We're bidding for a regional electricity utility's framework tender. Their crews haul switch cabinets, battery racks and small transformers into cellars and plant rooms that have no lift, and people get hurt. I want a battery-powered tracked load carrier that climbs stairs under radio control, with a deck that tilts to keep the load level. Figure on 200 a year. The tender scores long-term support, so bearings and seals have to be catalogue sizes.

It carries 1000 kg, with the load's centre up to 400 mm above the deck, on stairs of up to 35 degrees (175 mm rise, 250 mm going), at 5 m/min. The deck should also stand upright with the full load, so a cabinet can be set down on end. Doors are 850 mm clear. Folded, it goes in a van bay 1,600 mm long and 600 mm high, and the tail lift wants it at 200 kg or less. Their workshops are cleared for 48 V and an 800 W track drive, so stay there, with 0.8 hours of running on a charge. If power fails, the load must stay put, and the crew must then be able to lower the deck and move the carrier by hand. The remote should work from 30 m, and there must be a stop button on the machine. Expect rain and wet cellars.

Works cost has to stay under 9,000 euros, because the price ceiling in the tender is public. We're an ordinary machine builder: welding, painting, machining, sheet work and assembly in house. Around us are suppliers for castings, mouldings, heat treatment, plating, gears, hydraulics, rubber and circuit boards.

---

**What the stair asks**

I expect the carrier to weigh about 229 kg, so 1,229 kg climbs. On 35° the weight pulls back with 1,229 × 9.81 × sin 35° = 6.9 kN. Belts sliding on their guides add about 2.2 kN at an assumed friction of 0.22. Together that is 9.1 kN, or 760 N m at wheels of 84 mm pitch radius.

At 5 m/min this is 757 W at the tracks, before any gear loss. An 800 W motor can't do that through a gear that also holds the load, so full load has to climb slower.

The step noses lie 305 mm apart along the slope, so the lowest one touching may be 305 mm from the lower axle. With the deck flat on the chassis, the load's plumb line meets the track only 62 mm from that axle, and the carrier tips. With the deck levelled and the pivot end uphill, it lands at 328 mm. The tilting deck is therefore what makes the climb possible, with 23 mm in hand.

**Main choices**

| Question | Taken | Alternative | Why it loses |
|---|---|---|---|
| Driving two tracks | one motor, one through shaft | a motor per track | either track may carry everything, so both trains need the full 760 N m and are paid for twice |
| Holding on the stair | self-locking worm | efficient planetary | at 85% it still needs 890 W for 5 m/min, and the load hangs on the brake alone |
| Lifting the deck | two cylinders at ±200 mm | one in the middle | 42 kN at mid-span puts about 820 MPa (ends taken as hinged) in the 40 × 60 × 2.5 cross tube; near the deck beams it is 135 MPa |
| Steadying a steep deck | swing-out feet | longer tracks | the idlers would stand where the upright toe plate comes down |

**Track drive**

A size 63 worm box of 50:1 is rated at 135 N m. Two spur stages, 53:15 and 27:15, multiply that by 6.36. At 96% efficiency they give 824 N m against the 760 needed. The motor's 5.1 N m at 1,500 rpm would give the box 168 N m, so the box sets the rating.

From rest the worm's efficiency is only 0.36. Starting takes 760 / (50 × 0.36 × 6.11) = 6.9 N m, so the driver allows 35 A briefly, then 21 A.

Peak torque is 1,099 N m. If one track takes it all, its belt pulls 13 kN, hence carbon cords rated for 15 kN. In torsion the 40 mm shaft sees about 131 MPa where the keyseat leaves 35 mm. The wheel key bears with 55 kN on 3 × 58 mm, or 316 MPa. Aluminium 6061 would yield there, so a steel hub takes the key and eight M8 screws clamp the aluminium wheel to it.

The shaft runs in four 6008 bearings, two in the hull walls and two in the outer plates.

**Lifting and levelling the deck**

The full load at mid-deck plus the deck itself makes 5.0 kN m about the pivot. With the deck flat, the cylinders' lever is 119 mm. That asks 21 kN each, or 88 bar in a 55 mm bore. The relief valve opens at 140 bar. The full 336 mm of stroke turns the deck through 90° in 48 s at 1 l/min per cylinder.

When the deck is upright, the toe plate's underside is 16 mm above the floor. It has to bear the whole load. A centre 400 mm off the deck lies beyond the plate's 185 mm, so the load presses on its edge: 9,810 N at 217 mm above its screws gives 308 MPa in 8 mm plate at the holes, where S355 yields at 355. A 5 mm plate would reach about 790 MPa. The lashings must hold back the other 2.1 kN m; they, and what jolts add to the plate, have yet to be worked out.

**Keeping it from tipping**

At 40° of tilt on level floor, the load's centre is 25 mm past the idler axis and tips with 0.24 kN m. The chassis still holds it: its 1.27 kN m about the swung-out feet, less 241 mm × 2.25 kN at most, leaves 0.73 kN m. A sensor stops UP there. Beyond that, UP needs both outriggers swung to their stops, which puts the feet 241 mm behind the idlers. It also needs less than 12 bar on the rod side. DOWN is always free. On a stair that tips the carrier, so a slope sensor must stop DOWN at level, and the tracks below it. With the pivot end downhill even a flat deck tips it, so there the sensor must let the tracks only back off. Over a stair's top edge the chassis drops too fast for any sensor, so a damped support must let it down slowly.

Each foot is rated at 5.9 kN. On its 276 mm arm, the 58 × 12 mm section carries 230 MPa at the hinge sleeve, against S355's yield of 355.

**Materials and processes**

At 200 a year, casting or moulding tools would weigh on the cost aim. Most shapes are cut, folded, sawn or turned from stock.

| Pieces | Material | Process and what it asks |
|---|---|---|
| Hull walls, side plates, track beams, lugs | S355 | laser, fold; bearing seats bored after welding |
| Belly, deck pan | S235 | laser, fold |
| Deck frame, rear beam, winding tube | S355 tube | saw; square ends |
| Toe plate | S355, 8 mm | laser, one fold of 12 mm inside radius |
| Wheels, idlers, gear case | 6061-T6 | wheels and idlers turned, and dished to save mass; drive wheels' teeth cut; case milled |
| Wheel hubs | C45 | turn, broach |
| Drive shaft, pins | 42CrMo4 | turn; shaft seats ground |
| Gears | 16MnCr5 | hob, case-harden, grind |
| Barrels | S355 tube | turn, weld, then hone |
| Belt guides; shoes near the wheels | HDPE; 7075-T6 | saw, mill; shoes hard-anodised |
| Bay cover, battery case | stainless 304 | laser, fold |

**Bought parts, cables and hoses**

Motor, brake, worm box, power pack, cells, radio, bearings and seals are bought. The track is a special order: an HTD 8M belt with 51 rubber cleats.

A 50 A breaker and a contactor feed the driver and the pump. The stop button and the radio's stop relay sit in one loop. Hoses leave the bay through grommets, with slack because the barrels swing through 96°. Hose-burst valves guard both sides of each cylinder.

**Assembly and service**

The hull is welded and bored first. The gear train is lowered in, the shaft is pushed through from the side, and the cylinders are pinned. Wheels, tracks and track frames follow, then electrics, cover, battery, outriggers and deck.

To change a track, the bay cover's sealant is cut, to be laid anew afterwards, the cover comes off and the leads to the track's frame are unplugged. The shaft's outer circlip and the outer tension screw come out, and the inner tension screw is slackened. Then the frame comes off by screws reached from inside the hull, and the wheels' outer flanges are unscrewed to let the belt slide off. Two dowels put the frame back in line.

**Check against the brief**

| Target | Verdict |
|---|---|
| 1000 kg on 35° | missed: the stability margin is only 23 mm with the load centred; the tracks must grow at the drive end, as far as off-centre loads need and the 233 mm left in the van bay allow, and the slope sensor and the damped support have yet to be worked out; to be tested: 824 N m for 760 rests on an assumed friction and on worm box ratings still to be confirmed |
| 5 m/min | missed at full load, 2.5 m/min; reached up to about 650 kg if the worm box gives 70% at 3,000 rpm, which its maker must confirm; will that do, or can about 1.2 kW be cleared, for which the worm box must grow too, and the hull's bay, which it already fills in height? |
| Level deck | met, free to 40°; the crew levels it from the remote, as nothing does so by itself |
| Upright with full load | missed: the deck reaches 90°, but the guard stops 1000 kg with a 400 mm high centre near 51°; about 160 kg can be stood up; the feet must reach the load's centre, 583 mm behind the idlers, with arms, hinges and guard worked out anew and the stop button moved clear of the folded arm; the lashings, and the toe plate under jolts, have yet to be worked out too |
| 850 mm doors | met, 766 mm over the folded feet |
| 1,600 × 600 mm bay | met, 1,367 × 529 mm |
| 200 kg | missed, about 229 kg estimated; each foot may then see 6.0 kN, 2% over its rating; deck and hull must lose 29 kg plus what the other changes add, which has yet to be shown possible, and the feet be rated for the result |
| 48 V, 800 W | met by the motor's rating; a start may draw 35 A, or 1.7 kW, for seconds; does the workshops' clearance cover that, or must the driver's limit come down, and the load with it? |
| 0.8 h | met, 40 Ah at 43.5 A with everything on is 0.92 h |
| Power failure | missed: two needle valves lower the deck, but on a slope that tips the carrier, and a lock that keeps them shut there has yet to be worked out; to be tested: worm, brake and valves hold, and the tracks are wound by a socket on the motor's tail; from above, the lowered deck would cover it, so a tube leads to it from the hull's rear, and a 10 mm socket on a 600 mm bar, not in the model yet, must come with the carrier; a metre takes about 600 turns |
| 30 m remote, stop button | remote to be tested: the radio is rated for 50 m, but its aerial stands under the steel deck; stop button met, on the far side |
| Rain and wet | to be tested; the bay is covered and its key holes are plugged; the cover and the belly are cut out round the bearing housings, which leaves gaps of up to 6 mm, so the cover's edges are bedded in sealant, and foam cord and sealant fill those gaps; at the rear a 6 mm foam strip inside the cover presses on the cross plate, 4.3 mm away |
| Catalogue bearings and seals | met; bushes turned to drawing would have to come from us, so the greased bronze ones are catalogue sizes too, 25 × 30 × 30 and 20 × 24 × 30 mm, and get their grease hole drilled through the nipple's once pressed in |
| 200 a year | suits stock-cut parts without casting tools |
| 9,000 euros | not costed; pieces, bought parts and assembly have to be priced before the bid |

One more point stays open: with both tracks on one shaft, the carrier can't steer. On a landing the crew would have to lever 1.2 tonnes round, and could get hurt. So on level floor a clutch must free one track and a brake hold it, so the other turns the carrier; whether the belts stay on their wheels when it turns fully loaded is to be tested.

The model that follows has none of these changes yet. Each of them holds up its release.

design.py (build123d, millimetres) builds the pieces and their assembly, and ends with product, the parts list, where each made piece names the folder of its shop programs. Its other words: bodies: what moves as one, the first standing still; joins: how the copies of a body hold; joints: a tree, each at 0 in the pose drawn; stops: copies that meet at the end of a range; loops: pins that close a linkage; couples: gears, screws, belts and cables; rolls: how it runs on the floor; cables: drawn only; order: each copy with the way it comes from, and how far; show: about six seconds of the product at work; along: threaded on before the wire is fixed; carries: the load of its use; yearly: how many are made in a year; spec: the ratings, loads, sizes and flows of such a product; drives: what moves each axis; tools: tool points with their payload; unit: two parts of one bought reducer or screw. Part 1 of 5:

FILE: design.py
"""Tracked stair-climbing load carrier for 1000 kg, with a hydraulically tilted deck."""
import math

from build123d import *


# ---------------------------------------------------------------- tracks
AXLE_Z = 102
WHEELBASE = 1012
BELT_PITCH, WHEEL_TEETH = 8, 66  # HTD 8M timing belt, 2552 long
BELT_Y, BELT_W = 288.5, 65
BELT_LAND_R, BELT_TIP_R, BELT_BACK_R = 83.35, 80, 92
BELT_TOOTH, WHEEL_GROOVE, WHEEL_ROOT_R = (2.55, 0.75), (2.7, 0.8), 79.8  # HTD 8M tooth and groove: radius of the round, and of its blends
CLEATS, FIRST_CLEAT = 51, 23
CLEAT_FOOT, CLEAT_TOP, CLEAT_STEPS = 26, 9, 4
WHEEL_W, HUB_D, HUB_OUT, HUB_FACE_D, SPACER_D = 67, 56, 5, 50, 48
HUB_FLANGE, HUB_SCREW_R, HUB_SCREWS, PILOT_PLAY = (92, 8), 38, 8, 0.1  # a steel hub takes the key, and its screws clamp the rim
LIGHT_D, LIGHT_R, LIGHTS = 24, 48, 8  # lightening holes
DISH_R, WHEEL_WEB = (32, 68), 13
FLANGE_D, FLANGE_BORE, FLANGE_T = 170, 2 * DISH_R[1], 2
FLANGE_SCREW_R, FLANGE_SCREWS, FLANGE_THREAD_L = 74, 4, 10
FLANGE_SCREW_HEAD, FLANGE_SCREW_L = (8, 1.5), 10  # thin heads run 1.5 clear of the plates
IDLER_AXLE_D, IDLER_COLLAR_D, IDLER_WEB_D = 25, 31, 45
SLACKEN, TIGHTEN = 12, 8  # travel of the idlers
SLOT_W = 25.4
BLOCK_X, BLOCK_L, BLOCK_H, BLOCK_T, BLOCK_FLAT = 958, 180, 42, 18, 1.5
BLOCK_POCKET, BLOCK_SCREW_H, BLOCK_SCREWS_X = 16.5, 8.5, (882, 906)
AXLE_IN_BLOCK, BLOCK_THREAD_L, BLOCK_WAY = 16, 11, 8.5
BLOCK_EDGE = 1

# ---------------------------------------------------------------- hull
WALL_Y, PLATE_T, PLATE_R = 245, 5, 82
PLATE_Y = 327
REST_X, REST_TOP, REST_CORNER, REST_BLEND = (-36, 84), 267, 9, 36
BAY_TOP = 202
WALL_TOP, LUG_FOOT_X, LUG_R = 183, 955, 31
PIVOT_X, PIVOT_Z, PIVOT_HOLE, PIVOT_SLEEVE_BORE = 1063, 212, 16.4, 16.25
INNER_LUG_Y, INNER_LUG_T, INNER_LUG_NOSE = 204, 8, 25
REAR_BEAM_X, REAR_BEAM_Z, REAR_TUBE = 1018, 145, (60, 40, 3, 6)
VENT_D = 5
BELLY_T, BELLY_Z, BELLY_LIP_Y, BELLY_NOTCH_Z = 1.5, AXLE_Z - PLATE_R, 223, 66
COVER_T, COVER_R, COVER_Y, COVER_NOSE_Y, COVER_NOTCH_Z = 1.2, 2.5, 244, 227, 184
NOSE_X = -66.5
COVER_LINE = [(562, 45), (562, 176), (453, BAY_TOP), (0, BAY_TOP), (NOSE_X, BAY_TOP + NOSE_X), (NOSE_X, 97)]
BELLY_LINE = [(NOSE_X + COVER_T, 117), (NOSE_X + COVER_T, 60), (-26, BELLY_Z), (980, BELLY_Z), (1000, 40), (1000, REAR_BEAM_Z - REAR_TUBE[1] / 2)]
BLOCK_ROOM, DRAIN_D, DRAINS = 2, 10, [(940, y) for y in (-180, 180)]  # round the tension blocks in the rear wall, and drains of the open bay
COVER_SCREWS_X, SLOPE_SCREW = (110, 235, 360), 84
NOSE_SCREWS_Y, NOSE_SCREW_Z = (-206, 0, 206), 108
LEDGE_X, LEDGE_RUN, LEDGE_W, LEDGE_T = 95, 98, 22, 5
CROSS_X, CROSS_T, CROSS_TOP = 555, 1.5, 168
HOSE_WAYS = [(-48, 112), (0, 118), (-24, 62)]  # y and z where the hoses leave the bay
GROMMET_HOLE, HOSE_NOTCH_W = 25, 20  # a hose's nut passes the hole
BEAM_X, BEAM_H, BEAM_T, BEAM_R, BEAM_GAP_R = (66, 934), 144, 4, 6, 90
BEAM_SCREWS_X, BEAM_SCREW_Z = (260, 400, 540), 48
POST_X, POST_D, POST_THREAD_L = 896, 20, 24
BEAM_WINDOWS = [(115, 235), (285, 375), (425, 515), (565, 690), (715, 845)]
BEAM_WINDOW_H, BEAM_NOTCH, WINDOW_R = 104, (872, 20), 15
FRAME_DOWELS_X, FRAME_DOWEL_L = (102, 858), 16  # they keep each track frame's bearing in line with the housing's
GUIDE_T, GUIDE_W, GUIDE_LEAD, GUIDE_SINK = 8, 66, (7, 4), 1.5
GUIDE_LIP, LIP_BACK, LIP_FLARE = (4.5, 6), 15, (15, 3.5)  # the lower guide's lips hold the loaded run sideways: width and height
GUIDE_SINK_D = 9 + 2 * GUIDE_SINK  # ISO 10642 M4, sunk below the face
GUIDE_SCREWS_X = tuple(range(150, 861, 142))
# Shoes carry the loaded run on from the lower guide to under each wheel, so that a step's edge can't push it up to the plates
SHOE_TIP, SHOE_L, SHOE_W, SHOE_GAP = 38, 90, 64, 1  # from the wheel's axis to the tip
SHOE_RAMP, SHOE_BEVEL, SHOE_HEEL = (10, 2), (15, 4.5), (1.75, 1)  # run and rise on the belt's side, on the wheel's, and where it meets the guide
SHOE_SCREWS, SHOE_SINK = [(76, y) for y in (-20, 20)], 0.5
SHOE_SINK_D = 13.5 + 2 * SHOE_SINK  # ISO 10642 M6
BOSS_D, BOSS_H, BOSS_PILOT, BOSS_BLEND, BEARING_LIP_D = 88, 28, 76, 4, 60
BOSS_FLOAT, BEARING_SHIM = 2, (55.2, 67.8, 1)  # room behind the outer bearings lets the shaft set their depth, and shims of 0 to 2 behind the inner ones take up the hull's width
HOUSING_R, HOUSING_T, HOUSING_PILOT = 70, 16, 80
EAR_CIRCLE_R, EAR_R, EAR_ANGLE, EAR_BLEND, EAR_SINK, EAR_SINK_D = 75, 8, 20, 5.5, 5, 10

# ---------------------------------------------------------------- drive train
WHEEL_BEARING = (40, 68, 15)  # 6008
IDLER_BEARING = (25, 52, 15)  # 6205
SLEEVE_BEARING, SLEEVE_SEAL = (55, 80, 17), (55, 63, 5)  # 32911, face to face, on shims of 0.5 to 1.5 that are picked for 0.05 of end play
COUNTER_BEARING, PINION_BEARING = (35, 72, 17), (25, 52, 15)  # NJ 207 and NJ 205, ribs inward; at the peak torque they carry 18 and 9 kN of a static 48 and 27
ROLLER_FLOAT = 0.3  # each NJ bearing's outer ring lies this much further out than its inner one, so that the rollers run free of the ribs
SHAFT_D, SHAFT_END, SHAFT_MIDDLE_D = 40, 365, 44
PULLER_THREAD_L, TORQUE_THREAD_L, DOWEL_D, DOWEL_DEPTH = 20, 26, 8, 13
SEAT_TIGHT, HOUSING_TIGHT = 0.012, 0.012  # bearing seats k5 and K7
WHEEL_KEY, GEAR_KEY, COUNTER_KEY, PINION_KEY = (12, 8, 70, 5), (12, 8, 110, 5), (14, 9, 28, 5.5), (8, 7, 80, 4)  # DIN 6885: width, height, length, depth in the shaft
KEY_ROOF = 0.3  # over a key's back
CLIPS = {16: (15.2, 1, 20.5), 20: (19, 1.2, 25), 25: (23.9, 1.2, 30.5), 40: (37.5, 1.75, 46.5), 45: (42.5, 1.75, 52)}  # DIN 471: groove, thickness, outside
SLOW_MODULE, SLOW_PINION, SLOW_WHEEL = 4, 15, 27
FAST_MODULE, FAST_PINION, FAST_WHEEL = 2, 15, 53
GEAR_SHIFT, GEAR_PLAY, HOB_NOSE, WORM_RATIO = 0.3, 0.05, 0.2, 50  # play and the hob's nose radius in modules
COUNTER_S = SLOW_MODULE * (SLOW_PINION + SLOW_WHEEL) / 2
PINION_S = COUNTER_S + FAST_MODULE * (FAST_PINION + FAST_WHEEL) / 2
GEAR_RISE, CASE_Y, CASE_HALF, CASE_FLOOR = 9.5, 89, 64, 23
CASE_R, CASE_END_R, CASE_BLEND, CASE_ROOMS_R = 62, 56, 30, (58.5, 56.5, 32)
CASE_LIPS, CASE_RELIEF, SEAL_TIGHT = (73, 64, 46), 1, 0.15  # behind the bearings' outer rings
CASE_BOLTS, CASE_FLAT = [(42, 52), (42, -52)], (56, 18)  # the flat, from the axis and from the far face, clears a screw of the cover
CASE_DOWELS = [(130, 46), (130, -46)]
TORQUE_S, TORQUE_SPACER_D, TORQUE_SPACER_BORE = 196, 30, 12.5
TORQUE_SLOT = (15, 12.3)  # long toward the shaft, close where the case leans on it
SLEEVE_SHOULDER_D, OUTPUT_TEETH = 58, (62, 102)  # lengths from the case's near face
COUNTER_SEAT_D, COUNTER_SHOULDER_D, COUNTER_TEETH, COUNTER_GEAR = 45, 42, (60, 103), (29, 60)
COUNTER_TIGHT = 0.05  # the gear is shrunk on at 150 C: the fit holds 1000 N m beside the key, where the peak is 620
PINION_WAIST_D, PINION_COLLAR, PINION_TEETH = 26, (31, 4), (CASE_FLOOR, 61)  # the hob runs out over the waist
# Worm gearbox NMRV 063, standing level: its output bore of 25 centres it on the pinion shaft, and four of the eight M8 threads round it hold it
WORM_CENTRES, WORM_R, WORM_DROP, WORM_FLANGE_X = 63, 72, 102, 95  # the case reaches 72 above the output's axis and 102 below it
WORM_W, WORM_HUB_L, WORM_BOSS_D, WORM_SPIGOT, SPIGOT_ROOM_D = 106, 112, 110, (80, 2.5), 81
WORM_PCD, WORM_THREAD_L, WORM_SCREW_ANGLES = 95, 14, (-90, -45, 45, 90)
MOTOR_W, MOTOR_L, MOTOR_PCD, MOTOR_FLANGE_T, MOTOR_SHAFT_D = 80, 200, 90, 10, 14  # an 80 mm servo frame
BRAKE_D, BRAKE_L, BRAKE_PCD = 74, 38, 62
WIND_HEX, WIND_L, WIND_TUBE = 10, 12, (32, 1)  # without power a socket on the motor's tail, put in through a plugged tube from the hull's rear, winds the tracks on against the brake
MOTOR_NM, MOTOR_RPM, MOTOR_TOP_RPM = 5.1, 1500, 3000  # 800 W; above its rated speed the driver weakens the field

# ---------------------------------------------------------------- deck: u along it from the pivot, v up from the pivot
TILT, TILT_MOST = 38.4, 90
DECK_U, DECK_Y, DECK_V, PAN_T, PAN_R = (-1149, 188), 352, (70, 132), 2, 2
SKIRT_CORNER, TOE_SKIRT_V, CORNER_GAP = 9, 79, 0.5
END_HOLES_Y, END_HOLE_V, END_HOLE_D = (-320, -160, 0, 160, 320), 100, 11
TOE_T, TOE_R, TOE_TOP, TOE_LIP_U, TOE_GAP, TOE_CORNER = 8, 12, 317, 151, 3, 36
DECK_TUBE, CROSS_TUBE, END_TUBE = (40, 60, 3, 5), (40, 60, 2.5, 4), (40, 60, 2, 4)
TOE_SLEEVE, LOOP_SLEEVE, SLEEVE_PLAY = (16, 2.5), (13, 2), 0.2  # crush sleeves in the tubes: diameter and wall
DECK_BEAM_Y = 260
CROSS_U = (-835, -480, -148)  # the middle one
RAIL_TUBE, RAIL_U, RAIL_Y, CAP_T = (30, 60, 1.5, 3), (-902, -63), 323, 3
CAP_SCREW, CAP_SCREW_AT, CAP_SCREW_HOLE = (2.9, 6.5), (7, 14), 2.3  # from the rail's end, and off its middle
CAP_TIGHT, CAP_DEPTH = 0.08, 12
GUSSET_T, GUSSET, GUSSET_OFF, GUSSET_TIP = 5, (62, 56), 13, 4
LUG_GUSSET, LUG_GUSSET_U = (22, 32), 58
DECK_LUG_T, DECK_LUG_R, DECK_LUG_U, DECK_LUG_HEEL, DECK_LUG_TOP = 8, 30, (-120, 135), 47, 95
DECK_HUB_D, PIN_D, BUSH_D, BUSH_L, BUSH_TIGHT = 42, 25, 30, 30, 0.06
PIVOT_SHIM = (17, 24, 1)  # slid in beside the sleeve once the deck is in its forks, 0.5 to 1.5 thick as they are welded
THRUST_WASHER, THRUST_PLAY = (25, 35, 1), 0.1  # between each hub and its wall, chosen like the shims; the two locate the deck sideways
PIN_PLAY, RUN_PLAY = 0.1, 0.06  # of a plated pin in a bush that closes as it is pressed in, and of a rod in its gland
GREASE_HOLE, GREASE_Z, HUB_NIPPLE_TURN = 3, 10, 90  # drilled into a bush through its nipple's hole, once the bush is pressed in
GUARD_Y, GUARD_V, GUARD_T, GUARD_CORNER = 220, (-33, 90), 1.5, 20
PAD_U, PAD_L = -1040, 105  # 90 Shore A with fabric plies: load and cylinders together press them in by 2
PAD_T = PIVOT_Z + DECK_V[0] - REST_TOP
LASH_PLATE, LASH_CORNER, LASH_V = (93, 54, 3), 8, 40
LOOP_D, LOOP_SPAN, LOOP_OUT, LOOP_IN, LOOP_R, LOOP_THREAD = 8, 72, 27, 43, 12, 18
ROD_PIN_U, ROD_PIN_V, ROD_PIN_D = -768, 77, 20
CLEVIS_T, CLEVIS_GAP, CLEVIS_R, CLEVIS_HEEL_U, CLEVIS_HOLE = 8, 34, 22, -738, 20.3
ROD_PIN_HEAD, KEEPER_R, KEEPER_NOTCH = (28, 4), 16.5, 10.2  # a screw's head stands in a notch of the pin's head

# ---------------------------------------------------------------- cylinders: s along them from the trunnion
TRUNNION_X, TRUNNION_Z = 828, 150
RAM_Y = 200
RAM_TUBE, RAM_END_Y = (60, 60, 3, 6), 230
TRUNNION_BOSS_D, TRUNNION_BOSS_L, TRUNNION_PILOT, NIPPLE_THREAD_L = 50, 14, 36, 8
BARREL_D, BORE_D, ROD_D, BARREL_S, GLAND_TOP, GLAND_HEAD_D = 65, 55, 25, (42, 498), 524, 67
CAP_SPIGOT = 6
GLAND_THREAD, GLAND_PITCH, GLAND_THREAD_L, RELIEF_L, GLAND_LAND_S, GLAND_NOSE_D = 60, 1.5, 11, 3, 476, 44
GLAND_SEAT_D, GLAND_SEAT_S, GUIDE_GAP = 56, 464, 0.5  # the piston's seal passes the port in this counterbore, and only guide strips touch bore and rod
PISTON_S, ROD_TAIL_S, ROD_TAIL_D = (78, 116), 54, 18  # with the deck on its pads the rods have 6 of stroke to spare
PISTON_WASHER, WASHER_PLAY = (38, 4), 0.1  # steel, let into both faces of the piston; the nut is tightened to 80 N m, which gives 25 kN
WIPER, WIPER_TIGHT = (33, 5), 0.1
PIN_SPANNER = (5, 48, 6)  # diameter, distance, depth
PORTS_S, PORT_D, PORT_SEAT, PORT_TOP, PORT_WAY = (62, 472), 22, 30.5, 43.5, 6
PORT_SPOT_D = PORT_D + 0.25
G14, G14_PITCH, G14_DRILL, G14_STUD, G14_DEPTH = 13.16, 1.337, 11.8, 12, 13  # G1/4 ports and studs of ISO 1179
EYE_D, EYE_W, EYE_BORE, EYE_SEAT = 42, 30, 24, 18
LINE_T, LINE_D, LINE_WALL, TEE_Y, FITTING_REACH, PIPE_IN = PORT_TOP + 10, 10, 1.5, 100, 28, 10
BURST_VALVE_L = 36
HOSE_D, FERRULE_D, ELBOW_H, ELBOW_L, UNION_L, TEE_L = 13, 17, 32, 48, 114, 62
HOSE_IN, GROMMET_RUN = 18, 8  # straight hose in a ferrule and on each side of a grommet
UNIONS = [(692, -48, 143, 16), (687, 0, 150, 12)]  # x, y, z, slope

# ---------------------------------------------------------------- outriggers
HINGE_X, HINGE_Y, SLEEVE_D, HINGE_BORE = 979, 365, 28, 16
FOOT_NEWTONS = 5900  # the loaded carrier stands on its two feet alone
KNUCKLE_W, KNUCKLE_T, KNUCKLE_Z, KNUCKLE_CORNER, KNUCKLE_SCREW_X, KNUCKLE_SCREWS_Z = 69, 8, (BLOCK_H / 2, 80.5), 5, 24.5, (31, 64)
# Both knuckles are welded to the tension block between them, which takes the twist of their opposite pulls; two dowels pass the arm's 1630 N m to the side plate
KNUCKLE_DOWEL, KNUCKLE_DOWEL_Z, DOWEL_ROOM = (12, 16), 64, (13, 6)
KNUCKLE_SLEEVE_Z, KNUCKLE_STEP, KNUCKLE_WASHER = (30.6, 79), 16, (6.1, 12, 1)
KNUCKLE_BLEND, SEAM_TOE = (9, 3.5), 0.5  # radius and width of the blend beside the foot, and its edge on the plate
SWING, DOG_ANGLE, DOG_H, DOG_PLAY = 175, 40, 3.8, 0.2  # a dog on the arm's sleeve stops it in the upper knuckle, with the knob 21 clear of the tilting deck
DISC_SPRING, DISC_RISE = (16.3, 31.5, 0.8), 0.6  # DIN 2093 C: 1.05 of rise when free; it presses with 0.8 kN and holds 2.5 N m
ARM_SLEEVE_L, ARM_T, ARM_H, ARM_BEND_R = 60, 12, 58, 18
ARM_KNEE, ARM_TIP = (-144, -8), (-276, 7)
FOOT_SLEEVE_Z, FOOT_SLEEVE_BORE, FOOT_THREAD_L, STUD_L = (69, 133), 15, 34, 160
KNOB_D, KNOB_HUB_D, KNOB_Z, KNOB_LOBES = 46, 20, (160, 173, 189), 7
FOOT_D, FOOT_Z = 50, (7, 26, 37)
HINGE_HEAD = (20, 4)

# ---------------------------------------------------------------- battery, electrics and power pack
BATTERY_X, BATTERY_TOP, BATTERY_GAP, BATTERY_T = (-30, 578), 275, 2, 1.2
BATTERY_Y = (-160, 0)
BATTERY_TRAY_H, BATTERY_SCREWS_X, BATTERY_SCREW_Z = 24, (5, 480, 550), 215
BATTERY_FEET = [(x, y) for x in (14, 444) for y in (-130, -30)]
PACK_X, PACK, PACK_BASE = 229, (412, 152, 68), (446, 124, 3)
PACK_PLUGS = {"lead": (1, -112, 243, (15, 20, 16)), "charge": (-1, -85, 258, (8, 14, 10))}  # the pack's end, y, z and size
LEAD_OUT = (452, 243)  # x and z on the far side
CHARGE_AT, CHARGE_D = (-135, 232), 16  # y and z on the front end, in reach under the flat deck's nose
GLAND_RUN, GLAND_Y = 88, 120
SWITCH_AT, SWITCH_HOLE = (16, 58), 16.2
BREAKERS_AT, BREAKER_HOLE = [(54, 20), (54, 46)], 12.2  # beside the switch, in reach under the flat deck's nose
BREAKER, BREAKER_BUSH, BREAKER_TABS = (33, 15, 34), (12, 10), {"in": 10, "out": -10}
STOP_AT, STOP_HOLE, STOP_WAY, STOP_WAY_D = (600, 120), 22.3, (362, 135), 10  # x and z on the far side plate, outside the deck's sweep, and of the lead's way through the wall
AERIAL_AT = (320, 26)
TRAY_T, TRAY_Z = 5, 30
POWER_TRAY, CONTROL_TRAY, TRAY_INSET = (262, 548, 94, 220), (36, 292, -112, -19), 8
DRIVER_AT, DRIVER, DRIVER_HOLES = (358, 157), (132, 96, 46), [(x, y) for x in (-72, 72) for y in (-30, 30)]
CONTACTOR_AT, CONTACTOR, CONTACTOR_HOLES = (492, 186), (46, 42, 60), [(-30, 0), (30, 0)]
JUNCTION_AT, JUNCTION, JUNCTION_HOLES = (492, 128), (72, 42, 20), [(-42, 0), (42, 0)]
CONVERTER_AT, CONVERTER, CONVERTER_HOLES = (78, -64), (46, 60, 24), [(0, -37), (0, 37)]
RECEIVER_AT, RECEIVER, RECEIVER_HOLES = (134, -64), (52, 60, 28), [(0, -37), (0, 37)]
BOARD_AT, BOARD, BOARD_HOLES, BOARD_LIFT = (220, -64), (110, 84, 1.6), [(x, y) for x in (-50, 50) for y in (-37, 37)], 10
BOARD_PLUGS = {"supply": (-36, -33), "stop": (-20, -33), "pump": (-4, -33), "up": (12, -33), "down": (28, -33), "radio": (-30, 33), "driver": (-6, 33), "main": (14, 33), "brake": (30, 33),
               "pressure": (46, -21), "tilt": (46, -7), "near arm": (46, 7), "far arm": (46, 21)}
PUMP_AT, MANIFOLD, PUMP_MOTOR, TANK, PUMP_SCREW_X = (350, -168, 91), (90, 100, 100), (90, 150), (96, 150), 24
PUMP_PORTS_Z, VALVES_X, PUMP_RELAY_X = (26, 0, -26), (-22, 22), -130
PACK_FLANGE_T, PACK_SCREW_AT, SADDLE = 6, 42, (76, 34, 47)  # flanges of the pump motor and the tank
BRACKET_T, BRACKET_W, BRACKET_TOP, KEY_HOLE = 3, 90, 90, 26
FOOT_T, STUD_H = 3, 10  # feet and terminal studs of the bought units
# Without power, two needles let either side of the cylinders off to the tank: the loaded deck sinks, and the empty one can be lifted by hand to open the bay
RELEASE_AT, RELEASE, RELEASE_PITCH, RELEASE_HOLES = (315, 130), (60, 40, 30), 18, [(-9, 14), (9, -14)]  # x and z inside the far wall
NEEDLE_D, NEEDLE_L, NEEDLE_KEY_HOLE, RELEASE_PORTS_X = 10, 12, 8, -26  # a hexagon key reaches them through the far side plate
G18, G18_PITCH, G18_STUD, G18_DEPTH, SMALL_HOSE_D, HOSE_END_L = 9.73, 0.907, 8, 9, 8, 30  # G1/8 ports and studs of ISO 1179

# ---------------------------------------------------------------- tipping guard
# Up to 40 degrees the tracks alone carry the rated load, with its centre 400 above the deck. Further up needs both outriggers at their stops, and ends at
# 12 bar on the rod side: at most 1.1 kN m about the pivot, where the chassis alone holds 1.27 about the feet. Down is always free.
FREE_TILT, TIPPING_BAR = 40, 12
TILT_SENSOR_R, TILT_SENSOR, TILT_SENSOR_GAP = 38, (8, 40), 1.5  # in the near inner lug; the deck lug's edge comes over it
ARM_SENSOR, MAGNET, GLUE_GAP = (6.5, 17), (6, 3), 0.1  # in the outer tension block, behind the arm's sleeve; the sleeve has a seat for either hand
ARM_GROOVE, ARM_GROOVE_END, ARM_LEAD_HOLE = 4, (894, 12), 8  # in the block's back, and through the side plate under it
ARM_WAY, TILT_WAY, SENSOR_LEAD_D = (470, 135), (-232, 34), 2.5  # x and z in the walls, y and z in the cross plate
PRESSURE_SWITCH_Y, PRESSURE_SWITCH, HEAT_SWITCH_L = -34, (24, 40), 16

# ---------------------------------------------------------------- standard fasteners
PITCH = {3: 0.5, 4: 0.7, 5: 0.8, 6: 1, 8: 1.25, 10: 1.5, 12: 1.75, 14: 2, 16: 2}
CLEAR = {3: 3.2, 4: 4.5, 5: 5.5, 6: 6.6, 8: 9, 10: 11, 12: 13.5}
TAP_DRILL = {4: 3.3, 5: 4.2, 6: 5, 8: 6.8, 10: 8.5, 12: 10.2, 14: 12}
CLINCH = {4: (5.4, 7.9, 2), 5: (6.4, 8.7, 2), 6: (8.7, 11, 4)}  # shank, body, height
STANDOFF = {3: 4.2, 5: 7.1}
NUT = {6: (10, 5.2, 0), 8: (13, 6.8, 9.2), 10: (16, 8.4, 11.4), 12: (18, 10.8, 0), 14: (21, 12.8, 0), 16: (24, 14.8, 19.6)}  # across flats, height, height with insert
WASHER = {8: (8.4, 16, 1.6), 10: (10.5, 20, 2)}

SIDES = (-1, 1)
UP = (Align.CENTER, Align.CENTER, Align.MIN)
DOWN = (Align.CENTER, Align.CENTER, Align.MAX)


def sin(degrees):
    return math.sin(math.radians(degrees))


def cos(degrees):
    return math.cos(math.radians(degrees))


def polar(r, degrees, centre=(0, 0)):
    return (centre[0] + r * cos(degrees), centre[1] + r * sin(degrees))


def heading(a, b):
    return math.degrees(math.atan2(b[1] - a[1], b[0] - a[0]))


def tangent(point, centre, r, hand):
    """Where a line from the point touches the circle; hand picks one of the two."""
    return polar(r, heading(centre, point) + hand * math.degrees(math.acos(r / math.dist(point, centre))), centre)


def rod_pin(tilt):
    return (PIVOT_X + ROD_PIN_U * cos(tilt) + ROD_PIN_V * sin(tilt), PIVOT_Z - ROD_PIN_U * sin(tilt) + ROD_PIN_V * cos(tilt))


def ram_length(tilt):
    return math.dist(rod_pin(tilt), (TRUNNION_X, TRUNNION_Z))


def ram_lean(tilt):
    return 90 - heading((TRUNNION_X, TRUNNION_Z), rod_pin(tilt))


WALL_OUT, PLATE_OUT = WALL_Y + PLATE_T, PLATE_Y + PLATE_T
BOSS_OUT = PLATE_OUT + BOSS_H
WHEEL_SEAT_D, IDLER_SEAT_D = WHEEL_BEARING[1] - HOUSING_TIGHT, IDLER_BEARING[1] - HOUSING_TIGHT
HOUSING_SEAT_L, BOSS_SEAT_L = WHEEL_BEARING[2] + BEARING_SHIM[2], WHEEL_BEARING[2] + BOSS_FLOAT
BEAM_L, BEAM_W = BEAM_X[1] - BEAM_X[0], PLATE_Y - WALL_OUT
IDLER_AXLE_L = PLATE_OUT - WALL_Y + 2 * AXLE_IN_BLOCK
SLOT_X, SLOT_L = WHEELBASE + (TIGHTEN - SLACKEN) / 2, TIGHTEN + SLACKEN
CASE_W = 2 * CASE_HALF
WORM_X, WORM_Z = polar(PINION_S, GEAR_RISE, (0, AXLE_Z))
WORM_Y = CASE_Y - WORM_W / 2
WORM_SCREWS = [polar(WORM_PCD / 2, GEAR_RISE - a, (PINION_S, 0)) for a in WORM_SCREW_ANGLES]
CASE_BORES = [SLEEVE_BEARING[1:]] + [(outside, width + ROLLER_FLOAT) for _, outside, width in (COUNTER_BEARING, PINION_BEARING)]
CASE_SHAFTS = list(zip((0, COUNTER_S, PINION_S), CASE_ROOMS_R, CASE_BORES, CASE_LIPS))
SLEEVE_SHOULDERS = (CASE_FLOOR + BEARING_SHIM[2], CASE_W - CASE_FLOOR - BEARING_SHIM[2])
WORM_HUB_OUT = (WORM_HUB_L - WORM_W) / 2
TORQUE_AT = polar(TORQUE_S, GEAR_RISE, (0, AXLE_Z))
EARS = [polar(EAR_CIRCLE_R, EAR_ANGLE + 90 * k) for k in range(4)]
FLANGE_HOLES = [polar(FLANGE_SCREW_R, 360 * k / FLANGE_SCREWS) for k in range(FLANGE_SCREWS)]
HUB_HOLES = [polar(HUB_SCREW_R, 360 * (k + 0.5) / HUB_SCREWS) for k in range(HUB_SCREWS)]
MOTOR_HOLES = [polar(MOTOR_PCD / 2, 45 + 90 * k) for k in range(4)]
BRAKE_HOLES = [polar(BRAKE_PCD / 2, 30 + 120 * k) for k in range(3)]
KNUCKLE_HOLES = [(s * KNUCKLE_SCREW_X, z) for s in SIDES for z in KNUCKLE_SCREWS_Z]
BEAM_HOLES = [(x, s * BEAM_SCREW_Z) for x in BEAM_SCREWS_X for s in SIDES]
POST_HOLES = [(POST_X, s * BEAM_SCREW_Z) for s in SIDES]
SHOE_HOLES = [(x, y) for run, y in SHOE_SCREWS for x in (SHOE_TIP + run, WHEELBASE - SHOE_TIP - run)]
LOWER_GUIDE_X = (SHOE_TIP + SHOE_L + SHOE_GAP, WHEELBASE - SHOE_TIP - SHOE_L - SHOE_GAP)
RELEASE_SCREWS = [(RELEASE_AT[0] + x, RELEASE_AT[1] + z) for x, z in RELEASE_HOLES]
NEEDLES = [(RELEASE_AT[0] + s * RELEASE_PITCH, RELEASE_AT[1]) for s in SIDES]
WIND_WAY = (WORM_Y, WORM_Z - WORM_CENTRES)
LUG_EDGE = heading((0, 0), tangent((DECK_LUG_U[1], DECK_LUG_HEEL), (0, 0), DECK_LUG_R, -1)) + math.degrees(math.acos(DECK_LUG_R / TILT_SENSOR_R))
TILT_SENSOR_AT = polar(TILT_SENSOR_R, LUG_EDGE - FREE_TILT, (PIVOT_X, PIVOT_Z))
SLOPE = heading(COVER_LINE[2], COVER_LINE[1])
TUBE_V = DECK_V[0] + DECK_TUBE[1] / 2
END_TUBES_U = (DECK_U[0] + PAN_T + DECK_TUBE[0] / 2, DECK_U[1] - PAN_T - DECK_TUBE[0] / 2)
FRAME_Y = DECK_Y - PAN_T - PAN_R
BEAM_IN, BEAM_OUT = DECK_BEAM_Y - DECK_TUBE[0] / 2, DECK_BEAM_Y + DECK_TUBE[0] / 2
RAIL_IN, RAIL_OUT = RAIL_Y - RAIL_TUBE[0] / 2, RAIL_Y + RAIL_TUBE[0] / 2
LASHINGS_U = (CROSS_U[0], CROSS_U[2])
PIVOT_GAP = WALL_Y - INNER_LUG_Y - INNER_LUG_T
RAM_SHUT = round(ram_length(0), 1)
RAM_OUT = ram_length(TILT) - RAM_SHUT
GLAND_NOSE_S = round(PISTON_S[1] + ram_length(TILT_MOST) - RAM_SHUT + 0.1, 1)
PISTON_L = PISTON_S[1] - PISTON_S[0]
BATTERY_L, BATTERY_W = BATTERY_X[1] - BATTERY_X[0], BATTERY_Y[1] - BATTERY_Y[0]
BATTERY_MID = (sum(BATTERY_X) / 2, sum(BATTERY_Y) / 2)
BATTERY_TRAY_W = BATTERY_W - 2 * BATTERY_T
BELLY_IN = BELLY_Z + BELLY_T
TRAY_TOP = TRAY_Z + TRAY_T


def tray_corners(tray):
    return [(x, y) for x in (tray[0] + TRAY_INSET, tray[1] - TRAY_INSET) for y in (tray[2] + TRAY_INSET, tray[3] - TRAY_INSET)]


def shifted(origin, points):
    return [(origin[0] + x, origin[1] + y) for x, y in points]


POWER_HOLES = shifted(DRIVER_AT, DRIVER_HOLES) + shifted(CONTACTOR_AT, CONTACTOR_HOLES) + shifted(JUNCTION_AT, JUNCTION_HOLES)
CONTROL_HOLES = shifted(CONVERTER_AT, CONVERTER_HOLES) + shifted(RECEIVER_AT, RECEIVER_HOLES)


# ================================================================ places and sketches that many pieces share
def place(origin, z_dir=(0, 0, 1), x_dir=(1, 0, 0)):
    return Plane(origin, x_dir=x_dir, z_dir=z_dir).location


def across(x, y, z, way, turn=0):
    """Z runs across the machine, the given way; X runs along it, raised by turn."""
    return place((x, y, z), (0, way, 0), (cos(turn), 0, sin(turn)))


def along(x, y, z, way=1):
    """Z runs along the machine, the given way; X runs across it."""
    return place((x, y, z), (way, 0, 0), (0, 1, 0))


def on_slope(run, y, below=0):
    """On the cover's rear slope, so far down from its top edge."""
    x, z = polar(run, SLOPE, COVER_LINE[2])
    return Location((x, y, z), (0, -SLOPE, 0)) * Pos(0, 0, -below)


def turned(outside, inside=(), start=0, edge=0.5):
    """Half section of a round piece from its steps (diameter, to z), with lead-in chamfers; grooves keep their edges."""
    def chain(steps, out):
        points, z = [], start
        for k, (d, to) in enumerate(steps):
            for end, (level, way) in enumerate(((z, 1), (to, -1))):
                j = k + (1 if end else -1)
                beside = steps[j] if 0 <= j < len(steps) else None
                groove = beside and 0 < j < len(steps) - 1 and (steps[2 * j - k][0] - beside[0]) * out > 0 and beside[1] - steps[j - 1][1] < 10
                if d and (beside is None or (d - beside[0]) * out >= 6 * edge and not groove) and to - z >= 3 * edge:
                    points += [(d / 2 - out * edge, level), (d / 2, level + way * edge)][::way]
                else:
                    points.append((d / 2, level))
            z = to
        return points

    corners = chain(outside, 1) + chain(inside or [(0, outside[-1][1])], -1)[::-1]
    with BuildSketch(Plane.XZ) as half:
        Polygon(*dict.fromkeys(corners), align=None)
    return half.sketch


def bent(line, t, r, plane):
    """Section of a folded sheet: the metal lies to the left of the line, r is the inside radius."""
    ways = [heading(a, b) for a, b in zip(line, line[1:])]
    with BuildSketch(plane) as section:
        with BuildLine():
            ends = []
            for off in (0, t):
                first = here = polar(off, ways[0] + 90, line[0])
                for corner, a, b in zip(line[1:], ways, ways[1:]):
                    turn = (b - a + 180) % 360 - 180
                    hand = math.copysign(1, turn)
                    outer = r + t if turn > 0 else r
                    centre = polar(outer, a + 90 * hand, polar(-outer * math.tan(math.radians(abs(turn) / 2)), a, corner))
                    arc = [polar(outer - hand * off, a - 90 * hand + turn * f, centre) for f in (0, 0.5, 1)]
                    Line(here, arc[0])
                    ThreePointArc(*arc)
                    here = arc[2]
                last = polar(off, ways[-1] + 90, line[-1])
                Line(here, last)
                ends.append((first, last))
            for a, b in zip(*ends):
                Line(a, b)
        make_face()
    return section.sketch


def tube(w, h, wall, r):
    with BuildSketch() as section:
        RectangleRounded(w, h, r)
        RectangleRounded(w - 2 * wall, h - 2 * wall, r - wall, mode=Mode.SUBTRACT)
    return section.sketch


def vent(height):
    """A vent in a tube's underside, for welding and coating."""
    with Locations(across(0, -height / 2, 0, -1)):
        Hole(VENT_D / 2, height / 4)


def tip_diameter(module, teeth, shift):
    return module * (teeth + 2 + 2 * shift)


def gear(module, teeth, shift, play, z=0):
    """Involute teeth of 20 degrees with the root that a hob leaves, one of them on +X."""
    pitch_r, nose, step, slope = module * teeth / 2, HOB_NOSE * module, 360 / teeth, sin(20) / cos(20)
    base, tip, depth = pitch_r * cos(20), tip_diameter(module, teeth, shift) / 2, module * (1.25 - shift) - nose
    land = math.pi * module / 4 + play / 2 - (1.25 * module - nose) * slope - nose / cos(20)
    involute = lambda r: math.tan(math.acos(base / r)) - math.acos(base / r)
    half = lambda r: math.degrees((math.pi / 2 + 2 * shift * slope - play / module) / teeth + involute(pitch_r) - involute(r))
    flank, edges = [], []
    for normal in (90, 55, 38, 28, 20):
        roll = depth * cos(normal) / sin(normal)
        x, y = roll + nose * cos(normal), pitch_r - depth - nose * sin(normal)
        flank.append((math.hypot(x, y), step / 2 - math.degrees(math.atan2(x, y) - (roll - land) / pitch_r)))
    (root, foot), form = flank[0], flank[-1][0]
    flank += [(r, half(r)) for r in (form + (tip - form) * k / 6 for k in range(1, 7))]
    for middle in (k * step for k in range(teeth)):
        edges += [Edge.make_spline([Vector(polar(r, middle - a)) for r, a in flank]),
                  Edge.make_three_point_arc(*[polar(tip, middle + s * half(tip)) for s in (-1, 0, 1)]),
                  Edge.make_spline([Vector(polar(r, middle + a)) for r, a in flank[::-1]]),
                  Edge.make_three_point_arc(*[polar(root, middle + a) for a in (foot, step / 2, step - foot)])]
    return Pos(0, 0, z) * Face(Wire(edges))


def keyed_bore(d, key, z=0):
    with BuildSketch(Plane.XY.offset(z)) as bore:
        Circle(d / 2)
        Rectangle(d / 2 + key[1] - key[3] + KEY_ROOF, key[0], align=(Align.MIN, Align.CENTER))
    return bore.sketch


def keyseat(d, key, z):
    """The floor of a keyseat on a shaft's +X side."""
    with BuildSketch(Plane((d / 2 - key[3], 0, z), x_dir=(0, 0, 1), z_dir=(1, 0, 0))) as floor:
        SlotOverall(key[2], key[0])
    return floor.sketch


def tapped(d, depth):
    """A blind tapped hole below the current places, drilled three pitches deeper than its thread."""
    Cylinder(d / 2, depth, align=DOWN, mode=Mode.SUBTRACT)
    Cylinder(TAP_DRILL[d] / 2, depth + 3 * PITCH[d], align=DOWN, mode=Mode.SUBTRACT)


def hexagon(flats, z=0):
    with BuildSketch(Plane.XY.offset(z)) as outline:
        RegularPolygon(flats / 2, 6, major_radius=False)
    return outline.sketch


def clip_groove(d, z, way=1):
    """The steps of a circlip's groove that starts, or with way -1 ends, at z."""
    width = CLIPS[d][1] + 0.1
    return (z, z + width) if way > 0 else (z - width, z)


# ================================================================ hull
LUG_TOUCH = tangent((LUG_FOOT_X, WALL_TOP), (PIVOT_X, PIVOT_Z), LUG_R, -1)


def make_wall():
    nose = polar(PLATE_R, 125, (0, AXLE_Z))
    with BuildPart() as wall:
        with BuildSketch() as outline:
            with BuildLine():
                Line((0, BELLY_Z), (WHEELBASE, BELLY_Z))
                RadiusArc((WHEELBASE, BELLY_Z), (WHEELBASE + PLATE_R, AXLE_Z), -PLATE_R)
                Line((WHEELBASE + PLATE_R, AXLE_Z), (PIVOT_X + LUG_R, PIVOT_Z))
                RadiusArc((PIVOT_X + LUG_R, PIVOT_Z), LUG_TOUCH, -LUG_R)
                Polyline(LUG_TOUCH, (LUG_FOOT_X, WALL_TOP), (COVER_LINE[1][0], WALL_TOP), COVER_LINE[2], (REST_X[1] + REST_BLEND, BAY_TOP))
                RadiusArc((REST_X[1] + REST_BLEND, BAY_TOP), (REST_X[1], BAY_TOP + REST_BLEND), REST_BLEND)
                Polyline((REST_X[1], BAY_TOP + REST_BLEND), (REST_X[1], REST_TOP), (REST_X[0], REST_TOP), (REST_X[0], BAY_TOP))
                TangentArc((REST_X[0], BAY_TOP), nose, tangent=(0, -1))
                ThreePointArc(nose, (-PLATE_R, AXLE_Z), (0, BELLY_Z))
            make_face()
            fillet(outline.vertices().group_by(Axis.Y)[-1], REST_CORNER)
            with Locations((SLOT_X, AXLE_Z)):
                SlotCenterToCenter(SLOT_L, SLOT_W, mode=Mode.SUBTRACT)
        extrude(amount=PLATE_T)
        with Locations((0, AXLE_Z)):
            Hole(HOUSING_PILOT / 2)
        with Locations(*shifted((0, AXLE_Z), EARS)):
            Hole(5 / 2)
        with Locations(*shifted((0, AXLE_Z), BEAM_HOLES)):
            Hole(CLEAR[6] / 2)
        with Locations(*shifted((0, AXLE_Z), POST_HOLES)):
            Hole(CLEAR[10] / 2)
        with Locations(ARM_WAY):
            Hole(STOP_WAY_D / 2)
        with Locations(*[(x, AXLE_Z) for x in FRAME_DOWELS_X]):
            Hole(DOWEL_D / 2)
        with Locations(*[(x, AXLE_Z) for x in BLOCK_SCREWS_X]):
            Hole(CLEAR[8] / 2)
        with Locations((TRUNNION_X, TRUNNION_Z)):
            Hole(TRUNNION_PILOT / 2 + 0.2)
        with Locations((PIVOT_X, PIVOT_Z)):
            Hole(PIVOT_HOLE / 2)
    return wall.part


def make_far_wall():
    with BuildPart() as wall:
        add(make_wall())
        with BuildSketch():
            with Locations(TORQUE_AT):
                SlotOverall(*TORQUE_SLOT, rotation=GEAR_RISE)
            with Locations(STOP_WAY):
                Circle(STOP_WAY_D / 2)
            with Locations(*NEEDLES):
                Circle(CLEAR[NEEDLE_D] / 2)
            with Locations(*RELEASE_SCREWS):
                Circle(6 / 2)
        extrude(amount=PLATE_T, mode=Mode.SUBTRACT)
    return wall.part

def make_belly():
    with BuildPart() as belly:
        extrude(bent(BELLY_LINE, BELLY_T, BELLY_T, Plane.XZ), amount=WALL_Y, both=True)
        with Locations(*[(BELLY_LINE[0][0], s * WALL_Y, BELLY_NOTCH_Z) for s in SIDES]):
            Box(4 * BELLY_T, 2 * (WALL_Y - BELLY_LIP_Y), PLATE_R, align=UP, mode=Mode.SUBTRACT)
        with Locations(*[(BELLY_LINE[-1][0], s * WALL_Y, AXLE_Z - BLOCK_H / 2 - BLOCK_ROOM) for s in SIDES]):
            Box(4 * BELLY_T, 2 * (BLOCK_T + BLOCK_ROOM), PLATE_R, align=UP, mode=Mode.SUBTRACT)
        with Locations(*DRAINS):
            Hole(DRAIN_D / 2)
        with Locations(*[along(BELLY_LINE[0][0], y, NOSE_SCREW_Z, -1) for y in NOSE_SCREWS_Y]):
            Hole(CLINCH[5][0] / 2, BELLY_T)
        with Locations(*tray_corners(POWER_TRAY), *tray_corners(CONTROL_TRAY)):
            Hole(STANDOFF[5] / 2)
        with Locations(*[(PUMP_AT[0] + s * PUMP_SCREW_X, PUMP_AT[1]) for s in SIDES]):  # for the key of the power pack's screws
            Hole(KEY_HOLE / 2)
        with Locations(along(BELLY_LINE[-1][0], *WIND_WAY)):  # the winding tube's mouth
            Hole(KEY_HOLE / 2, BELLY_T)
    return belly.part


def make_cross_plate():
    with BuildPart() as plate:
        with BuildSketch():
            with Locations((0, BELLY_IN)):
                Rectangle(2 * WALL_Y, CROSS_TOP - BELLY_IN, align=(Align.CENTER, Align.MIN))
        extrude(amount=CROSS_T)
        with Locations(*HOSE_WAYS):
            Hole(GROMMET_HOLE / 2)
        with Locations(WIND_WAY):
            Hole(KEY_HOLE / 2)
        with Locations(TILT_WAY):
            Hole(STOP_WAY_D / 2)
    return plate.part


def make_winding_tube():
    with BuildPart() as pipe:
        Cylinder(WIND_TUBE[0] / 2, BELLY_LINE[-1][0] - BELLY_T - CROSS_X - CROSS_T, align=UP)
        Hole(WIND_TUBE[0] / 2 - WIND_TUBE[1])
    return pipe.part


def make_rear_beam():
    with BuildPart() as beam:
        extrude(tube(*REAR_TUBE), amount=WALL_Y, both=True)
        vent(REAR_TUBE[1])
    return beam.part


def make_inner_lug():
    front, rear = REAR_BEAM_X - REAR_TUBE[0] / 2, REAR_BEAM_X + REAR_TUBE[0] / 2
    low, top = REAR_BEAM_Z - REAR_TUBE[1] / 2, REAR_BEAM_Z + REAR_TUBE[1] / 2
    shoulder = WALL_TOP + (front - LUG_FOOT_X) * (LUG_TOUCH[1] - WALL_TOP) / (LUG_TOUCH[0] - LUG_FOOT_X)
    back = PIVOT_X + LUG_R
    with BuildPart() as lug:
        with BuildSketch():
            with BuildLine():
                Polyline(LUG_TOUCH, (front, shoulder), (front, top), (rear, top), (rear, low), (back - INNER_LUG_NOSE, low), (back, low + INNER_LUG_NOSE), (back, PIVOT_Z))
                RadiusArc((back, PIVOT_Z), LUG_TOUCH, -LUG_R)
            make_face()
        extrude(amount=INNER_LUG_T)
        with Locations((PIVOT_X, PIVOT_Z)):
            Hole(PIVOT_HOLE / 2)
        with Locations(TILT_SENSOR_AT):
            Hole(TILT_SENSOR[0] / 2 + 0.25)
    return lug.part


def make_trunnion_boss():
    with BuildPart() as boss:
        revolve(turned([(TRUNNION_BOSS_D, TRUNNION_BOSS_L), (TRUNNION_PILOT, TRUNNION_BOSS_L + PLATE_T)], [(PIN_D, TRUNNION_BOSS_L + PLATE_T)]), Axis.Z)
        with Locations(along(TRUNNION_BOSS_D / 2, 0, TRUNNION_BOSS_L / 2)):  # set screw
            Hole(6 / 2, TRUNNION_BOSS_D / 2)
    return boss.part


def make_ledge():
    end = on_slope(LEDGE_RUN, 0, COVER_T).position
    knee = (COVER_LINE[2][0] + COVER_T * sin(SLOPE / 2) / cos(SLOPE / 2), BAY_TOP - COVER_T)
    with BuildPart() as ledge:
        extrude(bent([(end.X, end.Z), knee, (LEDGE_X, knee[1])], LEDGE_T, 2 * LEDGE_T, Plane.XZ), amount=LEDGE_W / 2, both=True)
        with Locations(*[Pos(x, 0, BAY_TOP) for x in COVER_SCREWS_X], on_slope(SLOPE_SCREW, 0)):
            Hole(5 / 2)
    return ledge.part


def make_pump_bracket():
    top, half = PUMP_AT[2] - MANIFOLD[2] / 2 - BELLY_IN, BRACKET_TOP / 2
    with BuildPart() as bracket:
        extrude(bent([(half, 0), (half, top), (-half, top), (-half, 0)], BRACKET_T, BRACKET_T, Plane.XZ), amount=BRACKET_W / 2, both=True)
        with GridLocations(2 * PUMP_SCREW_X, 0, 2, 1):
            Hole(CLEAR[10] / 2)
    return bracket.part


def make_housing():
    pilot = HOUSING_T + PLATE_T
    with BuildPart() as housing:
        with BuildSketch() as outline:
            Circle(HOUSING_R)
            with Locations(*EARS):
                Circle(EAR_R)
            fillet([v for v in outline.vertices() if min(math.dist((v.X, v.Y), e) for e in EARS) < EAR_R + 0.1 and math.hypot(v.X, v.Y) < HOUSING_R + 0.01], EAR_BLEND)
        extrude(amount=HOUSING_T)
        Cylinder((HOUSING_PILOT - PILOT_PLAY) / 2, pilot, align=UP)
        with Locations((0, 0, pilot)):
            CounterBoreHole(BEARING_LIP_D / 2, WHEEL_SEAT_D / 2, HOUSING_SEAT_L)
        chamfer(housing.edges().group_by(Axis.Z)[-1], 0.5)
        with Locations(*[place((x, y, 0), (0, 0, -1)) for x, y in EARS]):
            CounterBoreHole(CLEAR[5] / 2, EAR_SINK_D / 2, EAR_SINK)
    return housing.part


def make_cover():
    # Its edges are bedded in sealant, which with foam cord also fills the gaps round the bearing housings, and a foam strip lies between its rear and the cross plate; none of these is drawn
    with BuildPart() as cover:
        extrude(bent(COVER_LINE, COVER_T, COVER_R, Plane.XZ), amount=COVER_Y, both=True)
        with Locations(*[place((COVER_NOTCH_Z - BAY_TOP, s * COVER_Y, COVER_NOTCH_Z), (-1, 0, -1), (0, 1, 0)) for s in SIDES]):  # room for the bearing housings
            Box(2 * (COVER_Y - COVER_NOSE_Y), PLATE_R, 2 * PLATE_R, align=UP, mode=Mode.SUBTRACT)
        with BuildSketch(Plane.YZ.offset(COVER_LINE[0][0])):  # notch for the hoses, and for the winding tube
            with Locations(((HOSE_WAYS[1][0] + WIND_WAY[0]) / 2, COVER_LINE[0][1])):
                RectangleRounded(WIND_WAY[0] - HOSE_WAYS[1][0] + 2 * HOSE_NOTCH_W, 2 * (WIND_WAY[1] + HOSE_NOTCH_W - COVER_LINE[0][1]), HOSE_NOTCH_W / 2)
            with Locations(((HOSE_WAYS[0][0] + HOSE_WAYS[1][0]) / 2, COVER_LINE[0][1])):
                RectangleRounded(HOSE_WAYS[1][0] - HOSE_WAYS[0][0] + 2 * HOSE_NOTCH_W, 2 * (HOSE_WAYS[1][1] + HOSE_NOTCH_W - COVER_LINE[0][1]), HOSE_NOTCH_W / 2)
        extrude(amount=-COVER_T, mode=Mode.SUBTRACT)
        with Locations(*COVER_SCREW_PLACES, *NOSE_SCREW_PLACES):
            Hole(CLEAR[5] / 2, COVER_T)
        with Locations(*[(x, y, BAY_TOP) for x, y in BATTERY_FEET]):
            Hole(CLINCH[5][0] / 2, COVER_T)
        with Locations(*[(x, y, BAY_TOP) for x, y in BREAKERS_AT]):
            Hole(BREAKER_HOLE / 2, COVER_T)
        for spot, d in ((on_slope(GLAND_RUN, GLAND_Y), 16.2), (Pos(*SWITCH_AT, BAY_TOP), SWITCH_HOLE), (Pos(*AERIAL_AT, BAY_TOP), 16.2)):
            with Locations(spot):
                Hole(d / 2, COVER_T)
    return cover.part


LEDGE_Y = WALL_Y - LEDGE_W / 2
COVER_SCREW_PLACES = [Pos(x, s * LEDGE_Y, BAY_TOP) for s in SIDES for x in COVER_SCREWS_X] + [on_slope(SLOPE_SCREW, s * LEDGE_Y) for s in SIDES]
NOSE_SCREW_PLACES = [along(NOSE_X, y, NOSE_SCREW_Z, -1) for y in NOSE_SCREWS_Y]


# ================================================================ track frames and running gear
def make_side_plate():
    with BuildPart() as plate:
        with BuildSketch():
            with Locations((WHEELBASE / 2, 0)):
                SlotCenterToCenter(WHEELBASE, 2 * PLATE_R)
            with Locations((SLOT_X, 0)):
                SlotCenterToCenter(SLOT_L, SLOT_W, mode=Mode.SUBTRACT)
        extrude(amount=PLATE_T)
        Hole(BOSS_PILOT / 2 + 0.2)
        with Locations(*[(x, 0) for x in BLOCK_SCREWS_X]):
            Hole(CLEAR[8] / 2)
        with Locations(*[(HINGE_X + x, s * z) for x, z in KNUCKLE_HOLES for s in SIDES]):
            Hole(6 / 2)
        with Locations(*[(HINGE_X, s * KNUCKLE_DOWEL_Z) for s in SIDES]):
            Hole(KNUCKLE_DOWEL[0] / 2)
        with Locations(ARM_GROOVE_END):
            Hole(ARM_LEAD_HOLE / 2)
    return plate.part


def make_far_side_plate():
    with BuildPart() as plate:
        add(make_side_plate())
        with Locations((STOP_AT[0], AXLE_Z - STOP_AT[1])):
            Hole(STOP_HOLE / 2)
        with Locations(*[(x, AXLE_Z - z) for x, z in NEEDLES]):
            Hole(NEEDLE_KEY_HOLE / 2)
    return plate.part


def make_track_beam():
    half = BEAM_H / 2
    with BuildPart() as beam:
        extrude(bent([(-half, BEAM_W), (-half, 0), (half, 0), (half, BEAM_W)], BEAM_T, BEAM_R, Plane.YZ.offset(BEAM_X[0])), amount=BEAM_L)
        with BuildSketch():
            with Locations((0, 0), (WHEELBASE - SLACKEN, 0)):
                Circle(BEAM_GAP_R)
            for x0, x1 in BEAM_WINDOWS:
                with Locations(((x0 + x1) / 2, 0)):
                    RectangleRounded(x1 - x0, BEAM_WINDOW_H, WINDOW_R)
            with Locations((BEAM_X[1], 0)):
                SlotOverall(2 * (BEAM_X[1] - BEAM_NOTCH[0]), BEAM_NOTCH[1])
            with Locations(*BEAM_HOLES):
                Circle(CLINCH[6][0] / 2)
            with Locations(*POST_HOLES):
                Circle(CLEAR[10] / 2)
            with Locations(*[(x, 0) for x in FRAME_DOWELS_X]):
                Circle(DOWEL_D / 2)
        extrude(amount=BEAM_T, mode=Mode.SUBTRACT)
        with Locations(*[across(x, 0, BELT_Y - WALL_OUT, 1) for x in GUIDE_SCREWS_X]):
            Cylinder(4 / 2, BEAM_H, mode=Mode.SUBTRACT)
        with Locations(*[across(x, 0, BELT_Y - WALL_OUT + y, 1) for x, y in SHOE_HOLES]):
            Cylinder(6 / 2, BEAM_H, mode=Mode.SUBTRACT)
    return beam.part


POST_L = BEAM_W - BEAM_T


def make_post():
    with BuildPart() as post:
        revolve(turned([(POST_D, 0)], start=-POST_L, edge=1), Axis.Z)
        tapped(10, POST_THREAD_L)
    return post.part


def guide_strip(width, ends, lead):
    (front, rear), (run, drop) = ends, lead
    with BuildPart() as guide:
        with BuildSketch(Plane.XZ):
            Polygon((front, 0), (rear, 0), (rear, GUIDE_T - drop), (rear - run, GUIDE_T), (front + run, GUIDE_T), (front, GUIDE_T - drop), align=None)
        extrude(amount=width / 2, both=True)
        with Locations(*[(x, 0, GUIDE_T) for x in GUIDE_SCREWS_X]):
            CounterSinkHole(CLEAR[4] / 2, GUIDE_SINK_D / 2, counter_sink_angle=90)
    return guide.part


def make_guide():
    with BuildPart() as guide:
        add(guide_strip(GUIDE_W, BEAM_X, GUIDE_LEAD))
    return guide.part


LOWER_GUIDE_W = WHEEL_W + 2 * GUIDE_LIP[0]


def lip_corners(side):
    (run, flare), front, rear, edge = LIP_FLARE, LOWER_GUIDE_X[0] + LIP_BACK, LOWER_GUIDE_X[1] - LIP_BACK, WHEEL_W / 2
    corners = [(front, LOWER_GUIDE_W / 2), (front, edge + flare), (front + run, edge), (rear - run, edge), (rear, edge + flare), (rear, LOWER_GUIDE_W / 2)]
    return [(x, side * y) for x, y in corners][::side]


def make_lower_guide():
    with BuildPart() as guide:
        add(guide_strip(LOWER_GUIDE_W, LOWER_GUIDE_X, SHOE_HEEL))
        with BuildSketch(Plane.XY.offset(GUIDE_T)):
            for s in SIDES:
                Polygon(*lip_corners(s), align=None)
        extrude(amount=GUIDE_LIP[1])
    return guide.part


def make_shoe():
    """X runs from its tip, Z from the beam to the belt."""
    with BuildPart() as shoe:
        with BuildSketch(Plane.XZ):
            Polygon((SHOE_BEVEL[0], 0), (SHOE_L, 0), (SHOE_L, GUIDE_T - SHOE_HEEL[1]), (SHOE_L - SHOE_HEEL[0], GUIDE_T), (SHOE_RAMP[0], GUIDE_T), (0, GUIDE_T - SHOE_RAMP[1]),
                    (0, SHOE_BEVEL[1]), align=None)
        extrude(amount=SHOE_W / 2, both=True)
        with Locations(*[(x, y, GUIDE_T) for x, y in SHOE_SCREWS]):
            CounterSinkHole(CLEAR[6] / 2, SHOE_SINK_D / 2, counter_sink_angle=90)
    return shoe.part


def make_bearing_boss():
    with BuildPart() as boss:
        revolve(turned([(BOSS_PILOT, 0), (BOSS_D, BOSS_H)], [(BEARING_LIP_D, BOSS_H - BOSS_SEAT_L), (WHEEL_SEAT_D, BOSS_H)], -PLATE_T, 1), Axis.Z)
        with BuildSketch(Plane.XZ):  # the seam's round blend is turned as a cone
            Polygon((BOSS_PILOT / 2, 0), (BOSS_D / 2 + BOSS_BLEND, 0), (BOSS_D / 2 + BOSS_BLEND, 0.5), (BOSS_D / 2, BOSS_BLEND + 0.5), align=None)
        revolve(axis=Axis.Z)
    return boss.part


def make_tension_block():
    with BuildPart() as block:
        with BuildSketch():
            SlotOverall(BLOCK_L, BLOCK_H)
            with Locations((BLOCK_L / 2, 0)):
                Rectangle(2 * BLOCK_FLAT, BLOCK_H, mode=Mode.SUBTRACT)
        extrude(amount=BLOCK_T)
        chamfer(block.edges().group_by(Axis.Z)[-1], BLOCK_EDGE)
        with BuildSketch():
            with Locations((SLOT_X - BLOCK_X, 0)):
                SlotCenterToCenter(SLOT_L, SLOT_W)
        extrude(amount=BLOCK_POCKET, mode=Mode.SUBTRACT)
        with Locations(along(BLOCK_L / 2, 0, BLOCK_SCREW_H)):
            Hole(BLOCK_WAY / 2, BLOCK_L / 2 + BLOCK_X - SLOT_X)
        with Locations(*[place((x - BLOCK_X, 0, 0), (0, 0, -1)) for x in BLOCK_SCREWS_X]):
            tapped(8, BLOCK_THREAD_L)
    return block.part


ARM_GROOVE_ENDS = [(HINGE_X - BLOCK_X, 0), (ARM_GROOVE_END[0] - BLOCK_X, ARM_GROOVE_END[1])]


def make_outer_tension_block():
    (x0, y0), (x1, y1) = ARM_GROOVE_ENDS
    with BuildPart() as block:
        add(make_tension_block())
        with BuildSketch():
            SlotCenterPoint(((x0 + x1) / 2, (y0 + y1) / 2), (x0, y0), ARM_GROOVE)
        extrude(amount=ARM_GROOVE, mode=Mode.SUBTRACT)
        with Locations((x0, y0)):
            Hole((ARM_SENSOR[0] + GLUE_GAP) / 2)
    return block.part


def make_idler_axle():
    half, collar = IDLER_AXLE_L / 2, WHEEL_W / 2 - IDLER_BEARING[2]
    with BuildPart() as axle:
        revolve(turned([(IDLER_AXLE_D, -collar), (IDLER_COLLAR_D, collar), (IDLER_AXLE_D, half)], start=-half), Axis.Z)
        with Locations(*[along(0, 0, s * (half - AXLE_IN_BLOCK + BLOCK_SCREW_H)) for s in SIDES]):
            Hole(8 / 2)
    return axle.part
